Operators of rack servers two units (2U) high want processors cooled without a fan on each socket, because a small fan is one more part that fails in service. The chassis fans already blow air along the board, and a baffle guides it over the socket. We need a fanless CPU heat sink for a 145 W processor in a square-pattern LGA2011 socket.

A technician must be able to swap it with one ordinary screwdriver and drop nothing on the board. It arrives ready to fit, with its thermal compound in place. Air may come from either end of the channel, at 35 °C. The server stands indoors and runs day and night.

The socket frame has four posts tapped M4 on an 80 x 80 mm square. Their tops lie 3.3 mm below the top of the processor's lid, which is 38 x 38 mm.

| Item | Target or limit |
|---|---|
| Heat | 145 W, continuous |
| Lid to inlet air | 0.25 K/W at most, at 12 l/s |
| Room in plan | 92 x 92 mm, centred on the socket |
| Underside of baffle | 65 mm above the lid; gap over the sink 2 mm at most |
| Mass | 450 g at most |
| Force on the lid | 222 to 355 N (socket limit), also with the heights 0.5 mm off either way |
| Contact face | covers the lid; flat within 0.1 mm |
| Driver | PH2, with an upright path 7 mm across over each fastener |
| Fasteners | stay on the sink when undone |
| Volume | 50,000 a year |
| Works cost | 15 euros at most |

---

**1. What 145 W asks of the air and the surface**

Air at 12 l/s carries about 13.8 W/K, so it warms by 145 / 13.8 = 10.5 K. The limit of 0.25 K/W lets the lid stand 36 K above the inlet. A large share of that goes to the step from metal to air, so I need a large surface in a box 92 mm square and 65 mm high.

I choose 30 upright sheet fins at 2.95 mm pitch, 0.4 mm thick and 59 mm high, with the air running along them. Both ends are alike, so it may come from either. Their webs offer about 0.28 m². At an estimated 45 W/m²K and 80 % fin efficiency, the film costs 1 / (45 x 0.28 x 0.8) = 0.10 K/W. Half the air's warming adds 0.04 K/W. That leaves about 0.11 K/W for the grease, spreading and pipes.

An extrusion would need gaps 59 deep and 2.55 wide, a ratio of 23 to 1, which is beyond ordinary extruding.

**2. Getting heat to the top of a 59 mm fin**

If the fins are heated only at their feet, the fin parameter is √(2 x 45 / (220 x 0.0004)) x 0.059 = 1.9, and efficiency falls to about 50 %. So I carry heat up with heat pipes.

- **Count.** I estimate that 50 W goes straight into the fins' feet. Three 6 mm pipes then carry (145 - 50) / 3 = 32 W on average, the busiest up to 38 W, and a bent pipe of this size is good for 40 to 50 W. That is close, and estimated: a run at 145 W must show that none dries out. Two pipes would carry 47.5 W each, with no margin.
- **Upper legs.** They run 34.5 mm above the plate at x = 0 and ±26.5, so each serves about a third of the 89 mm width. The plate feeds the fins from below.
- **Lower legs.** They lie 9 mm apart, so all three fit within 24 mm over the lid.
- **Bends.** The middle pipe bends at the front and the outer two at the rear, leaning outward by 27°. With all three bends at one end, the fins there would be slotted for every pipe and soldered to none. As it is, every fin is soldered to at least one.

A vapour chamber would spread heat as well, but it is made to order. The cost limit favours stock round pipe, bent.

**3. A base with copper only over the lid**

Copper fins would weigh about 62 cm³ x 8.9 = 550 g, over the limit on their own. A solid copper base of 90 x 90 x 5 weighs 360 g, and with 170 g of aluminium fins it also fails. So the fins are aluminium 1050-H14, the base plate is 3 mm aluminium 5052-H32, and solid copper is kept to a block 45 mm square and 5 mm thick.

The block's 40 mm boss stands up through a window in the plate, so that pipes and fin feet touch copper directly. Three half-round grooves, 6.2 mm wide, take the lower legs and leave 1.9 mm of floor. The boss is 3.15 mm tall against the plate's 3 mm. The 0.15 mm of solder over the ledge lets both seat against the fins' feet.

**4. A force that the screwdriver cannot change**

An M4 screw at 1 N m pulls about 1 / (0.2 x 0.004) = 1,250 N. Four rigid screws would far exceed the socket's 355 N, so I use shoulder screws with springs.

- **Stop.** The 15.8 mm shoulder lands on the post after 3.0 mm of travel, 4.3 turns. More torque then adds nothing to the lid.
- **Load.** The spring is 11.2 mm free and 7.2 mm seated, at 18.1 N/mm: 4.0 x 18.1 = 72 N each, 290 N in all.
- **Heights.** An error of 0.5 mm changes the total by 36 N, to between 254 and 326 N. The shoulder's ±0.1 mm and the contact face's ±0.04 mm add 10 N either way.
- **Captive.** An E-clip 7 mm across under the plate's 5.5 mm hole holds the screw. The spring still pushes with 18 N there, so nothing rattles.
- **Uneven tightening.** From loose to solid the spring has 4.7 mm, more than the 3.5 mm thread, so one diagonal can be run in before the other.

A 0.2 mm washer keeps the turning spring off the plating.

**5. Room for the driver**

Fins 89 mm wide would cover the screws, so the four fins at each end are 71 mm wide. Their edges stand 4.5 mm from the screw axis and 0.5 mm from the washers. The 22 fins between them keep the full width.

**6. Fins that space and hold themselves**

Each fin behind the foremost has flanges along its top and foot, one pitch long, folded toward the front. They turn the gaps into ducts, so air cannot readily escape upward. Turned-in lips butt on the fin ahead and set the pitch. Four hooks pass through that fin and are pressed over, which holds the stack until it is soldered. The foremost fin has flanges at its foot only, and no lips or hooks.

**7. The plate under spring load**

At the socket's limit each corner carries 89 N. Take a cut along x beside the boss, where 49.7 mm of plate is left, and put the whole support at the middle: 2 x 89 x 40 / (49.7 x 3² / 6) = 95 MPa, about half of yield. In the other direction the window and its bays leave as little as 20 mm of plate. There the soldered fins, which span that way, carry the bending: 2 x 89 x 40 / (20 x 0.4 x 55.9² / 6) = 1.7 MPa in the 20 without slots. Whether the solder at their feet creeps under this steady pull isn't shown; a clamped sink has to be held warm to find out.

**8. Making it at 50,000 a year**

- **Fins:** 1.5 million a year justify a progressive die. Switched punches give six variants from one tool. Nickel plated, since bare aluminium takes no solder.
- **Base plate:** pierced and blanked from strip, tumbled, nickel plated. All window corners are rounded.
- **Contact block:** sawn from copper flat bar, boss and grooves milled. The grooves are open at both ends, so a cutter runs straight through.
- **Springs:** coiled from 1.1 mm music wire, ends closed and ground, plated and baked.
- **Bought:** heat pipes bent to R12, shoulder screws, washers, DIN 6799 clips, thermal grease.
- **Joints:** tin-bismuth solder, which melts at 138 °C. The sealed pipes would not survive brazing.

**9. Order of assembly**

1. Zip the fins together from the front.
2. Slide in the middle pipe from the front and the outer pipes from the rear, until their bends lie in the slots.
3. Inject solder paste through the small holes above the pipes; put it on plate, block and lower legs.
4. Bring plate and block up from below. Clamp each against the fins' feet and reflow in one pass.
5. Skim the contact face, wash, and measure its flatness.
6. Put spring and washer on each screw, pass it through the plate, press it down and push on the clip.
7. Test thermal resistance, then print the grease, 27 x 27 x 0.1 mm. It spreads to 0.05 mm over the lid.

**10. Check against the brief**

| Target | Verdict |
|---|---|
| 145 W at 0.25 K/W | to be tested; film and air take about 0.14 K/W of it |
| 92 x 92 mm | met: 90 x 90 |
| Baffle at 65 mm, gap 2 mm at most | met: 64 high, gap about 1 |
| 450 g | met: about 335 g, 378 g at most |
| 222 to 355 N, heights ±0.5 | to be tested: 244 to 336 N at the nominal spring rate, so spring loads must keep within 5 %, also after long service in the warm |
| Contact face | covers the lid by 3.5 mm all round; flatness held to 0.08, to be tested |
| Driver path 7 mm | met: 9 mm |
| Fasteners stay on | met: E-clips |
| 50,000 a year | served by the fin die, blanked plate and bought parts |
| 15 euros | not costed, so quotes are needed before release; served by stock pipes, little copper, one fin die and one reflow |

Weak spots that stay open:

- The pipes bend at two diameters; three would be kinder to the wick.
- Pressing the hooks over after plating may craze the nickel on them. Trial stacks must be checked for loose flakes.
- The clamp force rests on the 3.3 mm post height: each 0.1 mm is worth 7 N.
- The screw holes leave 2.25 mm to the plate's edge, less than its thickness, so the edge may bulge in piercing. If trial plates do, the holes must be drilled instead.
- Squeezed solid, a spring reaches 8 x 103 x 6.5 / (π x 1.1³) = 1,280 MPa and may take a set. Seated, it is 1.7 mm clear of that. The maker has to press each spring solid before checking its load.

design.py (build123d, millimetres) builds the pieces and their assembly, and ends with product, the parts list, where each made piece names the folder of its shop programs. Its other words: bodies: what moves as one, the first standing still; joins: how the copies of a body hold; joints: a tree, each at 0 in the pose drawn; stops: copies that meet at the end of a range; springs: their two ends; order: each copy with the way it comes from, and how far; show: about six seconds of the product at work; stands: false if it is held, hung or bolted down; mounted: what a wall, door or bench holds; set: formed after fitting; prop: only held or worked on; hosted: borne by the machine named in part_of; part_of: the larger machine; carries: the load of its use; yearly: how many are made in a year; spec: the ratings, loads, sizes and flows of such a product; tools: tool points with their payload; tolerances: datums, sizes and fits that matter, by piece.

FILE: design.py
"""2U passive CPU heat sink: 30 zipped fins and three heat pipes, soldered to a plate with a copper block."""
from math import atan2, cos, degrees, hypot, pi, sin, tan

from build123d import *


# Base. Heights count from the top of the plate, and the air runs along x.
PLATE, PLATE_T, PLATE_R = 90, 3, 3
SCREW_SQUARE, SCREW_HOLE = 80, 5.5  # square LGA2011 frame: four M4 posts
PAD, BLOCK_H = 45, 5  # copper block, over a lid of 38 x 38
BOSS, BOSS_R = 40, 1.5  # the block's boss stands in the plate's window
BOSS_GAP = 0.15  # round the boss and over the ledge, filled with solder
BOSS_H = PLATE_T + BOSS_GAP  # plate and boss each seat on the fins' feet, so their tops are level whatever the plate's thickness
BAY_OUT, BAY_TAIL = 14, 30.5  # the window runs on at both ends, this far out and along, under the pipes' tails
BAY_FRONT, BAY_REAR, BAY_W = -37.5, 39.5, 8  # and further under their bends

# Heat pipes
PIPE_D, PIPE_BEND, PIPE_TIP = 6, 12, 0.8
PIPE_SEAT = PIPE_D + 0.2  # grooves and collars leave room for solder
UPPER_X, UPPER_Z = 26.5, 34.5
LOWER_X, LOWER_Z = 9, 0  # the lower legs lie close together over the die, half in the block and half under the fins
FRONT_BEND_Y, FRONT_TIP_Y = -39.5, -44.5
REAR_BEND_Y, REAR_TIP_Y = 41, 45  # the outer pipes bend at the rear, in slanted slots
LOWER_END = 22  # the lower legs keep their full size this far past the middle, beyond the boss
TAIL_D, TAIL_CONE, TAIL_L = 3, 3, 7  # there follows the swaged and sealed fill end, which carries no heat

# Fins
FIN_T, FIN_H, FIN_PITCH, FIN_R = 0.4, 59, 2.95, 2.5
WIDE, NARROW = 89, 71
NARROW_COUNT, WIDE_COUNT = 4, 22  # narrow fins at each end, wide fins between them
FIN_COUNT = 2 * NARROW_COUNT + WIDE_COUNT
BEND_R, BEND_K = 0.4, 0.38
FOLD = BEND_R + FIN_T
BEND_ARC = pi / 2 * (BEND_R + BEND_K * FIN_T)
NICK_W, NICK_DEPTH = 0.5, 1  # bend reliefs
ROOF_GAP, FOOT_GAP = (17.5, 20), (27.5, 30.5)  # open strips between the flanges
ROOF_LOCK_X, FOOT_LOCK_X = 29.2, 20.5  # the feet are hooked like the roof
HOOK_W, HOOK_DROP = 1.2, 1.5
HOOK_TIP = FIN_PITCH + BEND_ARC + HOOK_DROP - FOLD  # from the rear face, while straight
LIP_X, LIP_W, LIP_DROP = 2.8, 2, 1.5  # a lip each side of the hook is turned in, butts on the fin ahead and so sets the pitch
EYE_W, EYE_L = 1.4, 1.7  # window that takes the hook of the fin behind
TRIM_W, TRIM_DEPTH = 9.2, 0.4  # where the end fin's hooks and lips are trimmed off
MARK_Z, MARK_W, MARK_DEPTH = (7.5, 50), 1.6, 0.3  # where the strip's carriers are cut off
COLLAR_H, SLOT_W = 1, 7
SOLDER_D, SOLDER_NECK, SOLDER_Z = 2.2, 1.8, 39.4

# Spring screws
HEAD_D, HEAD_H, HEAD_R = 7.6, 3, 0.3
CUP_D, CUP_DEPTH, CUP_DRAFT = 6.2, 1.2, 0.3
CROSS, CROSS_W, CROSS_DEPTH = 5, 1, 2.6  # PH2
SHOULDER_D, SHOULDER_L = 5, 15.8
THREAD_D, THREAD_PITCH, THREAD_L = 4, 0.7, 3.5  # M4, as the frame's posts; 1.2 shorter than the spring's travel to solid
GROOVE_D, GROOVE_W, CLIP_D, CLIP_T, CLIP_MOUTH = 3.2, 0.65, 7, 0.6, 2.7  # DIN 6799
WASHER_D, WASHER_BORE, WASHER_T = 8, 5.2, 0.2  # the spring turns on it, not on the plating
SPRING_D, SPRING_WIRE, SPRING_COILS, SPRING_L = 7.6, 1.1, 3, 10.2  # ends closed and ground: seated at 7.2, solid at 5.5
SPRING_FREE = 11.2  # 18.1 N/mm: 18 N each on the clip, 72 N each seated
CLAMP_LOAD = 290  # N in all; 232 to 348 with the heights 0.8 off, where LGA2011 asks for 222 to 355
HEAD_Z = WASHER_T + SPRING_L

# Grease and processor
GREASE, GREASE_T = 27, 0.1  # spreads to a film of 0.05 that just covers the lid
PACKAGE, PACKAGE_T, LID, LID_T, LID_R = (52.5, 45), 1.5, 38, 3, 2  # LGA2011
POST_DROP = 3.3  # LGA2011: the tops of the frame's posts lie this far under the top of the lid
DECK = PACKAGE_T + LID_T + GREASE_T + BLOCK_H
# With the block on the lid, only the points of the loose screws stand in the posts. They go in 3, until their shoulders land
STROKE = HEAD_Z + BLOCK_H + GREASE_T + POST_DROP - SHOULDER_L

# Each pipe as (x of its lower leg, x of its upper leg)
MIDDLE, OUTER = [(0, 0)], [(-LOWER_X, -UPPER_X), (LOWER_X, UPPER_X)]
# Kind of fin: its width, the pipes that bend in it, the pipes whose lower legs pass under it
FINS = {"End fin": (NARROW, MIDDLE, []), "Front fin": (NARROW, MIDDLE, []), "First wide fin": (WIDE, MIDDLE, []),
        "Wide fin": (WIDE, [], MIDDLE + OUTER), "Last wide fin": (WIDE, OUTER, []), "Rear fin": (NARROW, OUTER, [])}


def spans(half, gap):
    """From and to in x of the three flanges along one edge."""
    return [(-half, -gap[1]), (-gap[0], gap[0]), (gap[1], half)]


def slot_corners(lower, upper):
    """The straight part of the slot round a pipe's bend: upright through the foot, then along the pipe."""
    lean, r = atan2(upper - lower, UPPER_Z - LOWER_Z), SLOT_W / 2
    foot = lower + (NICK_DEPTH - LOWER_Z) * tan(lean)
    side = lambda s: [(foot + s * r / cos(lean), -FIN_PITCH), (foot + s * r / cos(lean), NICK_DEPTH),
                      (upper + s * r * cos(lean), UPPER_Z - s * r * sin(lean))]
    return side(1) + side(-1)[::-1]


def window_corners():
    """The plate's window: a square for the boss, a step at each end for the tails, one bay to the front and two to the rear."""
    side, bay = BOSS / 2 + BOSS_GAP, BAY_W / 2
    right = [(bay, BAY_FRONT), (bay, -BAY_TAIL), (BAY_OUT, -BAY_TAIL), (BAY_OUT, -side), (side, -side), (side, side),
             (BAY_OUT, side), (BAY_OUT, BAY_REAR), (LOWER_X - bay, BAY_REAR), (LOWER_X - bay, BAY_TAIL)]
    return right + [(-x, y) for x, y in reversed(right)]


def angle_section(across, down):
    """Fin strip bent square: the outer corner at the origin, one leg toward -x and one toward -y."""
    with BuildSketch() as section:
        Polygon((0, 0), (-across, 0), (-across, -FIN_T), (-FIN_T, -FIN_T), (-FIN_T, -down), (0, -down), align=None)
        fillet(section.vertices().sort_by_distance((-FIN_T, -FIN_T))[0], BEND_R)
        fillet(section.vertices().sort_by_distance((FIN_T, FIN_T))[0], FOLD)
    return section.sketch


def flanges(x_spans, lock_x, hooks):
    """Flanges toward -y, their outside on z = 0, with two locks. hooks: "bent", "straight" or "trimmed"."""
    with BuildPart() as part:
        for start, end in x_spans:
            with BuildSketch(Plane.YZ.offset(start)):
                add(angle_section(FIN_PITCH, NICK_DEPTH))
            extrude(amount=end - start)
        for x in (-lock_x, lock_x):
            lips = [x - LIP_X, x + LIP_X]
            with BuildSketch():  # the eye, and room for the lips
                with Locations((x, 0)):
                    Rectangle(EYE_W, 2 * EYE_L)
                if hooks == "trimmed":
                    with Locations((x, -FIN_PITCH)):
                        Rectangle(TRIM_W, 2 * TRIM_DEPTH)
                else:
                    with Locations([(lip, -FIN_PITCH) for lip in lips]):
                        Rectangle(LIP_W + 2 * NICK_W, 2 * NICK_DEPTH)
            extrude(amount=-NICK_DEPTH, mode=Mode.SUBTRACT)
            if hooks != "trimmed":
                with BuildSketch(*[Plane.YZ.offset(lip) for lip in lips]):
                    with Locations((-FIN_PITCH, 0)):
                        add(angle_section(NICK_DEPTH, LIP_DROP).mirror(Plane.YZ))
                extrude(amount=LIP_W / 2, both=True)
                with BuildSketch(Plane.YZ.offset(x)):
                    if hooks == "bent":
                        with Locations((-FIN_PITCH - FOLD, 0)):
                            add(angle_section(NICK_DEPTH, HOOK_DROP).mirror(Plane.YZ))
                    else:
                        with Locations((-FIN_PITCH, 0)):
                            Rectangle(HOOK_TIP - FIN_PITCH, FIN_T, align=Align.MAX)
                extrude(amount=HOOK_W / 2, both=True)
    return part.part


def make_fin(kind, hooks="bent"):
    """One fin, the rear face of its web on y = 0. The end fin has no roof and no hooks."""
    width, bends, legs = FINS[kind]
    roof = [] if kind == "End fin" else spans(width / 2 - FIN_R, ROOF_GAP)
    feet = spans(width / 2, FOOT_GAP)
    through = [(pipe[1], UPPER_Z) for pipe in MIDDLE + OUTER if pipe not in bends]
    with BuildPart() as fin:
        with BuildSketch(Plane.XZ) as web:
            with Locations((0, FIN_T)):
                Rectangle(width, FIN_H - FIN_T, align=(Align.CENTER, Align.MIN))
            fillet(web.vertices().group_by(Axis.Y)[-1], FIN_R)
            for z, x_spans in ((FIN_H, roof), (0, feet)):
                for start, end in x_spans:
                    with Locations(((start + end) / 2, z)):
                        Rectangle(end - start + 2 * NICK_W, 2 * NICK_DEPTH, mode=Mode.SUBTRACT)
            with Locations((-ROOF_LOCK_X, FIN_H), (ROOF_LOCK_X, FIN_H)):
                Rectangle(EYE_W, 2 * NICK_DEPTH, mode=Mode.SUBTRACT)
            if width == WIDE:
                with Locations([(s * width / 2, z) for s in (-1, 1) for z in MARK_Z]):
                    Rectangle(2 * MARK_DEPTH, MARK_W, mode=Mode.SUBTRACT)
        extrude(amount=FIN_T)
        add(flanges(feet, FOOT_LOCK_X, hooks if roof else "trimmed").mirror(Plane.XY))
        if roof:
            add(Pos(0, 0, FIN_H) * flanges(roof, ROOF_LOCK_X, hooks))
        with BuildSketch(Plane.XZ):  # collars
            with Locations(through):
                Circle((PIPE_SEAT + FIN_T) / 2)
        extrude(amount=FIN_T + COLLAR_H)
        with BuildSketch(Plane.XZ):  # pipe holes, solder holes, slots round the bends, arches over the lower legs
            with Locations(through):
                Circle(PIPE_SEAT / 2)
            with Locations([(upper, SOLDER_Z) for _, upper in MIDDLE + OUTER]):
                Circle(SOLDER_D / 2)
            for lower, upper in bends:
                Polygon(*slot_corners(lower, upper), align=None)
                with Locations((upper, UPPER_Z)):
                    Circle(SLOT_W / 2)
                    Rectangle(SOLDER_NECK, SOLDER_Z - UPPER_Z, align=(Align.CENTER, Align.MIN))
            for lower, _ in legs:
                with Locations((lower, LOWER_Z)):
                    Circle(PIPE_SEAT / 2)
        extrude(amount=2 * FIN_PITCH, mode=Mode.SUBTRACT)
    return fin.part


def make_base_plate():
    with BuildPart() as plate:
        with BuildSketch():
            RectangleRounded(PLATE, PLATE, PLATE_R)
            with GridLocations(SCREW_SQUARE, SCREW_SQUARE, 2, 2):
                Circle(SCREW_HOLE / 2, mode=Mode.SUBTRACT)
        extrude(amount=-PLATE_T)
        with BuildSketch():
            with BuildLine():
                FilletPolyline(window_corners(), radius=BOSS_R, close=True)
            make_face()
        extrude(amount=-PLATE_T, mode=Mode.SUBTRACT)
    return plate.part


def make_contact_block():
    with BuildPart() as block:
        with BuildSketch():
            RectangleRounded(BOSS, BOSS, BOSS_R)
        extrude(amount=-BOSS_H)
        with BuildSketch(Plane.XY.offset(-BLOCK_H)):
            Rectangle(PAD, PAD)
        extrude(amount=BLOCK_H - BOSS_H)
        with BuildSketch(Plane.XZ):
            with Locations([(lower, LOWER_Z) for lower, _ in MIDDLE + OUTER]):
                Circle(PIPE_SEAT / 2)
        extrude(amount=PAD, both=True, mode=Mode.SUBTRACT)
    return block.part


def make_heat_pipe(span, lower, upper):
    """A U with its legs toward +y, and the tail on the lower one. The bends are R12, the pipe maker's least radius."""
    with BuildPart() as pipe:
        with BuildLine():
            FilletPolyline((0, lower, 0), (0, 0, 0), (0, 0, span), (0, upper, span), radius=PIPE_BEND)
        with BuildSketch(Plane.XZ.offset(-lower)):
            Circle(PIPE_D / 2)
        sweep()
        with BuildSketch():
            Polygon((0, lower), (PIPE_D / 2, lower), (TAIL_D / 2, lower + TAIL_CONE), (TAIL_D / 2, lower + TAIL_L), (0, lower + TAIL_L), align=None)
        revolve(axis=Axis.Y)
        fillet(pipe.faces().filter_by(GeomType.PLANE).edges(), PIPE_TIP)
    return pipe.part


def make_screw():
    """Shoulder screw, the underside of its head on z = 0."""
    groove, shoulder = -HEAD_Z - PLATE_T, -SHOULDER_L
    with BuildPart() as screw:
        with BuildSketch(Plane.XZ):
            Polygon((0, shoulder - THREAD_L), (THREAD_D / 2, shoulder - THREAD_L), (THREAD_D / 2, shoulder),
                    (SHOULDER_D / 2, shoulder), (SHOULDER_D / 2, groove - GROOVE_W), (GROOVE_D / 2, groove - GROOVE_W),
                    (GROOVE_D / 2, groove), (SHOULDER_D / 2, groove), (SHOULDER_D / 2, 0), (HEAD_D / 2, 0), (HEAD_D / 2, HEAD_H),
                    (CUP_D / 2, HEAD_H), (CUP_D / 2 - CUP_DRAFT, HEAD_H - CUP_DEPTH), (0, HEAD_H - CUP_DEPTH), align=None)
        revolve(axis=Axis.Z)
        rims = screw.edges().filter_by(GeomType.CIRCLE).group_by(Axis.Z)
        fillet(rims[-1], HEAD_R)
        chamfer(screw.edges().sort_by(Axis.Z)[0], THREAD_PITCH / 2)
        floor = HEAD_H - CUP_DEPTH
        for plane in (Plane.XZ, Plane.YZ):
            with BuildSketch(plane):
                Polygon((CROSS / 2, floor), (-CROSS / 2, floor), (-CROSS_W, floor - CROSS_DEPTH), (CROSS_W, floor - CROSS_DEPTH), align=None)
            extrude(amount=CROSS_W / 2, both=True, mode=Mode.SUBTRACT)
        with Locations((0, 0, floor - CROSS_DEPTH / 2)):
            Cone(CROSS_W / 2, CROSS / 3, CROSS_DEPTH, mode=Mode.SUBTRACT)
    return screw.part


def make_spring():
    """The room that the coils take at their fitted length."""
    with BuildPart() as spring:
        with BuildSketch():
            Circle(SPRING_D / 2)
            Circle(SPRING_D / 2 - SPRING_WIRE, mode=Mode.SUBTRACT)
        extrude(amount=SPRING_L)
    return spring.part


def make_washer():
    with BuildPart() as washer:
        with BuildSketch():
            Circle(WASHER_D / 2)
            Circle(WASHER_BORE / 2, mode=Mode.SUBTRACT)
        extrude(amount=WASHER_T)
    return washer.part


def make_clip():
    """E-clip, open toward +x."""
    with BuildPart() as clip:
        with BuildSketch():
            Circle(CLIP_D / 2)
            Circle(GROOVE_D / 2, mode=Mode.SUBTRACT)
            Rectangle(CLIP_D, CLIP_MOUTH, align=(Align.MIN, Align.CENTER), mode=Mode.SUBTRACT)
        extrude(amount=CLIP_T)
    return clip.part


def make_grease():
    with BuildPart() as grease:
        Box(GREASE, GREASE, GREASE_T, align=(Align.CENTER, Align.CENTER, Align.MIN))
    return grease.part


def make_processor():
    with BuildPart() as processor:
        Box(*PACKAGE, PACKAGE_T, align=(Align.CENTER, Align.CENTER, Align.MIN))
        with BuildSketch(Plane.XY.offset(PACKAGE_T)):
            RectangleRounded(LID, LID, LID_R)
        extrude(amount=LID_T)
    return processor.part


FIN_Y = [(i - FIN_COUNT / 2 + 1) * FIN_PITCH for i in range(FIN_COUNT)]  # rear faces, from the front
FIRST_WIDE, LAST_WIDE = NARROW_COUNT, NARROW_COUNT + WIDE_COUNT - 1
CORNERS = [(sx * SCREW_SQUARE / 2, sy * SCREW_SQUARE / 2) for sx, sy in ((-1, -1), (1, -1), (1, 1), (-1, 1))]
RISE, SPREAD = UPPER_Z - LOWER_Z, UPPER_X - LOWER_X
LEAN = degrees(atan2(SPREAD, RISE))

if __name__ == "__main__":
    fins = {kind: make_fin(kind) for kind in FINS}
    middle_pipe = make_heat_pipe(RISE, LOWER_END - FRONT_BEND_Y, REAR_TIP_Y - FRONT_BEND_Y)
    outer_pipe = make_heat_pipe(hypot(RISE, SPREAD), REAR_BEND_Y + LOWER_END, REAR_BEND_Y - FRONT_TIP_Y)
    screw, spring, washer, clip = make_screw(), make_spring(), make_washer(), make_clip()
    assembly = Compound(children=[
        Location((0, 0, DECK)) * make_base_plate(),  # Base plate-1
        Location((0, 0, DECK)) * make_contact_block(),  # Contact block-1
        Location((0, FIN_Y[0], DECK)) * fins["End fin"],  # End fin-1
        *[Location((0, y, DECK)) * fins["Front fin"] for y in FIN_Y[1:FIRST_WIDE]],  # Front fin
        Location((0, FIN_Y[FIRST_WIDE], DECK)) * fins["First wide fin"],  # First wide fin-1
        *[Location((0, y, DECK)) * fins["Wide fin"] for y in FIN_Y[FIRST_WIDE + 1:LAST_WIDE]],  # Wide fin
        Location((0, FIN_Y[LAST_WIDE], DECK)) * fins["Last wide fin"],  # Last wide fin-1
        *[Location((0, y, DECK)) * fins["Rear fin"] for y in FIN_Y[LAST_WIDE + 1:]],  # Rear fin
        Location((0, FRONT_BEND_Y, DECK + LOWER_Z)) * middle_pipe,  # Middle heat pipe-1
        *[Pos(s * LOWER_X, REAR_BEND_Y, DECK + LOWER_Z) * Rot(0, s * LEAN, 180) * outer_pipe for s in (-1, 1)],  # Outer heat pipe
        *[Location((x, y, DECK + HEAD_Z)) * screw for x, y in CORNERS],  # Shoulder screw
        *[Location((x, y, DECK + WASHER_T)) * spring for x, y in CORNERS],  # Spring
        *[Location((x, y, DECK)) * washer for x, y in CORNERS],  # Washer
        *[Location((x, y, DECK - PLATE_T - CLIP_T), (0, 0, 180 * (x > 0))) * clip for x, y in CORNERS],  # E-clip
        Location((0, 0, PACKAGE_T + LID_T)) * make_grease(),  # Grease patch-1
        Location((0, 0, 0)) * make_processor(),  # Processor-1
    ])

STACK = ["End fin-1", *[f"Front fin-{n}" for n in range(1, NARROW_COUNT)], "First wide fin-1",
         *[f"Wide fin-{n}" for n in range(1, WIDE_COUNT - 1)], "Last wide fin-1", *[f"Rear fin-{n}" for n in range(1, NARROW_COUNT + 1)]]
PIPES = dict(zip(["Middle heat pipe-1", "Outer heat pipe-1", "Outer heat pipe-2"], MIDDLE + OUTER))
SCREWS = list(enumerate(CORNERS, 1))


def driven(depth, *screws):
    return {f"screw {n}.{part}": value for n in screws for part, value in (("slide", depth), ("turn", 360 * depth / THREAD_PITCH))}


product = {
    "name": "2U passive CPU heat sink",
    "yearly": 50000,
    "part_of": "2U rack server",
    "stands": False,
    "mounted": ["Processor-1"],  # the server holds the processor, and the sink by four posts of its socket frame, which is left out
    "pieces": {
        "Base plate": {"folder": "base_plate", "material": "aluminium 5052-H32", "finish": "nickel"},
        "Contact block": {"folder": "contact_block", "material": "copper", "finish": "copper"},
        **{kind: {"folder": kind.lower().replace(" ", "_"), "material": "aluminium 1050-H14", "finish": "nickel", "set": kind != "End fin"}
           for kind in FINS},
        # 65 W is the pipe maker's rating, straight and level; bent, each is good for 40 to 50 W.
        # Of 145 W each carries 28 to 38 W, and some 50 W go straight into the fins' feet
        "Middle heat pipe": {"bought": "heat pipe 6 x 177, sintered wick, water, 65 W, bent and sized to legs 34.5 +-0.1 apart",
                             "material": "copper", "finish": "nickel", "grams": 15},
        "Outer heat pipe": {"bought": "heat pipe 6 x 184, sintered wick, water, 65 W, bent and sized to legs 38.7 +-0.1 apart",
                            "material": "copper", "finish": "nickel", "grams": 16},
        "Shoulder screw": {"bought": "captive shoulder screw M4 x 3.5, shoulder 5 x 15.8 +-0.1, class 8.8, cross recess PH2", "hosted": True,
                           "material": "steel", "finish": "nickel", "grams": 3.5,
                           "threads": [{"male": True, "d": THREAD_D, "pitch": THREAD_PITCH,
                                        "from": [0, 0, -SHOULDER_L], "to": [0, 0, -SHOULDER_L - THREAD_L]}]},
        "Spring": {"folder": "spring", "material": "spring steel", "finish": "nickel"},
        "Washer": {"bought": "shim washer 5.2 x 8 x 0.2, stainless steel", "material": "stainless steel 304", "finish": "stainless steel", "grams": 0.05},
        "E-clip": {"bought": "DIN6799 3.2"},
        # A filled silicone paste. A clear cap of the packing guards it until the sink is fitted. It is drawn as printed
        "Grease patch": {"bought": "thermal grease, screen printed 27 x 27 x 0.1, 5 W/mK", "material": "silicone", "finish": "grey plastic", "grams": 0.2},
        "Processor": {"bought": "LGA2011 processor 145 W", "prop": True, "material": "copper", "finish": "nickel", "grams": 45},
    },
    "bodies": {"sink": ["Base plate-1"], **{f"screw {n}": [f"Shoulder screw-{n}", f"E-clip-{n}"] for n, _ in SCREWS}},
    "joins": [
        *[[fin, ahead, "stake"] for ahead, fin in zip(STACK, STACK[1:])],  # four hooks are bent over the fin ahead, not upset
        # Tin-bismuth paste on copper and nickel-plated faces, reflowed in one pass. The fixture's fences centre the stack on the plate,
        # and its springs press plate and block each against the fins' feet
        ["Contact block-1", "Base plate-1", "solder"],
        *[[pipe, "Contact block-1", "solder"] for pipe in PIPES],
        *[[fin, "Base plate-1", "solder"] for fin in STACK],
        *[[fin, "Contact block-1", "solder"] for fin, y in zip(STACK, FIN_Y) if abs(y - FIN_PITCH / 2) < BOSS / 2],
        *[[fin, pipe, "solder"] for fin in STACK for pipe, legs in PIPES.items() if legs not in FINS[fin.rpartition("-")[0]][1]],
        ["Grease patch-1", "Contact block-1", "glue"],  # the grease only clings
        ["Grease patch-1", "Processor-1", "rests"],  # with the screws seated the springs press it on
    ],
    # Each screw slides and turns freely in the plate; its thread and its lower stop are the post of the server's socket frame.
    # The range runs from the clip's stop, where the thread is out of the post, until the shoulder lands
    "joints": [{"name": f"screw {n}", "type": "turn-slide", "on": "sink", "moves": f"screw {n}",
                "at": [x, y, DECK], "axis": [0, 0, -1], "range": [0, STROKE]} for n, (x, y) in SCREWS],
    "stops": [{"joint": f"screw {n}.slide", "at": 0, "between": [f"E-clip-{n}", "Base plate-1"]} for n, _ in SCREWS],
    "springs": [{"copy": f"Spring-{n}", "from": ["sink", [x, y, DECK + WASHER_T]], "to": [f"screw {n}", [x, y, DECK + HEAD_Z]]}
                for n, (x, y) in SCREWS],
    "carries": [{"on": [f"Washer-{n}" for n, _ in SCREWS], "newtons": CLAMP_LOAD}],

    "order": [
        {"put": ["Processor-1"]},
        {"group": "sink", "steps": [
            {"put": ["Contact block-1"]},
            {"put": ["Base plate-1"], "from": [0, 0, 1], "travel": 10},
            {"group": "stack", "steps": [
                {"put": STACK[:1]},
                *[{"put": [fin], "from": [0, 1, 0], "travel": 10} for fin in STACK[1:]],
                {"put": ["Middle heat pipe-1"], "from": [0, -1, 0], "travel": 95},
                {"put": ["Outer heat pipe-1", "Outer heat pipe-2"], "from": [0, 1, 0], "travel": 95}]},
            {"put": ["@stack"], "from": [0, 0, 1], "travel": 10},
            {"put": [f"Washer-{n}" for n, _ in SCREWS], "from": [0, 0, 1], "travel": 65},
            {"put": [f"Spring-{n}" for n, _ in SCREWS], "from": [0, 0, 1], "travel": 65},
            {"put": [f"Shoulder screw-{n}" for n, _ in SCREWS], "from": [0, 0, 1], "travel": 75},
            *[{"put": [f"E-clip-{n}"], "from": [1 if x > 0 else -1, 0, 0], "travel": 12} for n, (x, _) in SCREWS],
            {"put": ["Grease patch-1"], "from": [0, 0, -1], "travel": 10}]},
        {"put": ["@sink"], "from": [0, 0, 1], "travel": 20},
    ],
    "show": [{"move": driven(2 * THREAD_PITCH, 1, 2, 3, 4), "seconds": 1.2}, *[{"move": driven(STROKE, n), "seconds": 0.8} for n in (1, 3, 2, 4)],
             {"move": driven(0, 1, 2, 3, 4), "seconds": 1.6}],
    "tolerances": {
        "Base plate": {"general": "ISO 2768-mK", "datums": [[BOSS, 0, -PLATE_T], [PLATE / 2, 0, -PLATE_T / 2], [0, PLATE / 2, -PLATE_T / 2]],
                       "features": [{"at": [x, y, -PLATE_T / 2], "d": SCREW_HOLE, "position": 0.2} for x, y in CORNERS]},
        # The contact face is skimmed on the soldered sink, and lies within a band of 0.08, which also holds its flatness
        "Contact block": {"general": "ISO 2768-mK", "datums": [[BOSS / 2 - BOSS_R, 0, 0]],
                          "features": [{"at": [0, 0, -BLOCK_H], "place": 0.04, "ra": 0.8}, {"at": [(BOSS + PAD) / 4, 0, -BOSS_H], "place": 0.03}]}},
    # The sink is 64 high from its contact face. 378 g is the most that it may weigh; it comes to about 335
    "spec": {"size": [PLATE, PLATE, None], "grams": 378, "watts": 145,
             "mates": [["Base plate-1", "holes 80"], ["Shoulder screw-1", "M4"]],
             "air": {"in": [1, 0, 0], "watts": 145, "rise": 12, "m_s": 2.5, "inlet": 35},
             # It is gripped at the top of both end fins, where the flanges back them; the bare webs would dent
             "swap": {"pull": [0, 0, 1], "grip": "End fin-1", "tools": True, "undo": [f"Shoulder screw-{n}" for n, _ in SCREWS]}},
}
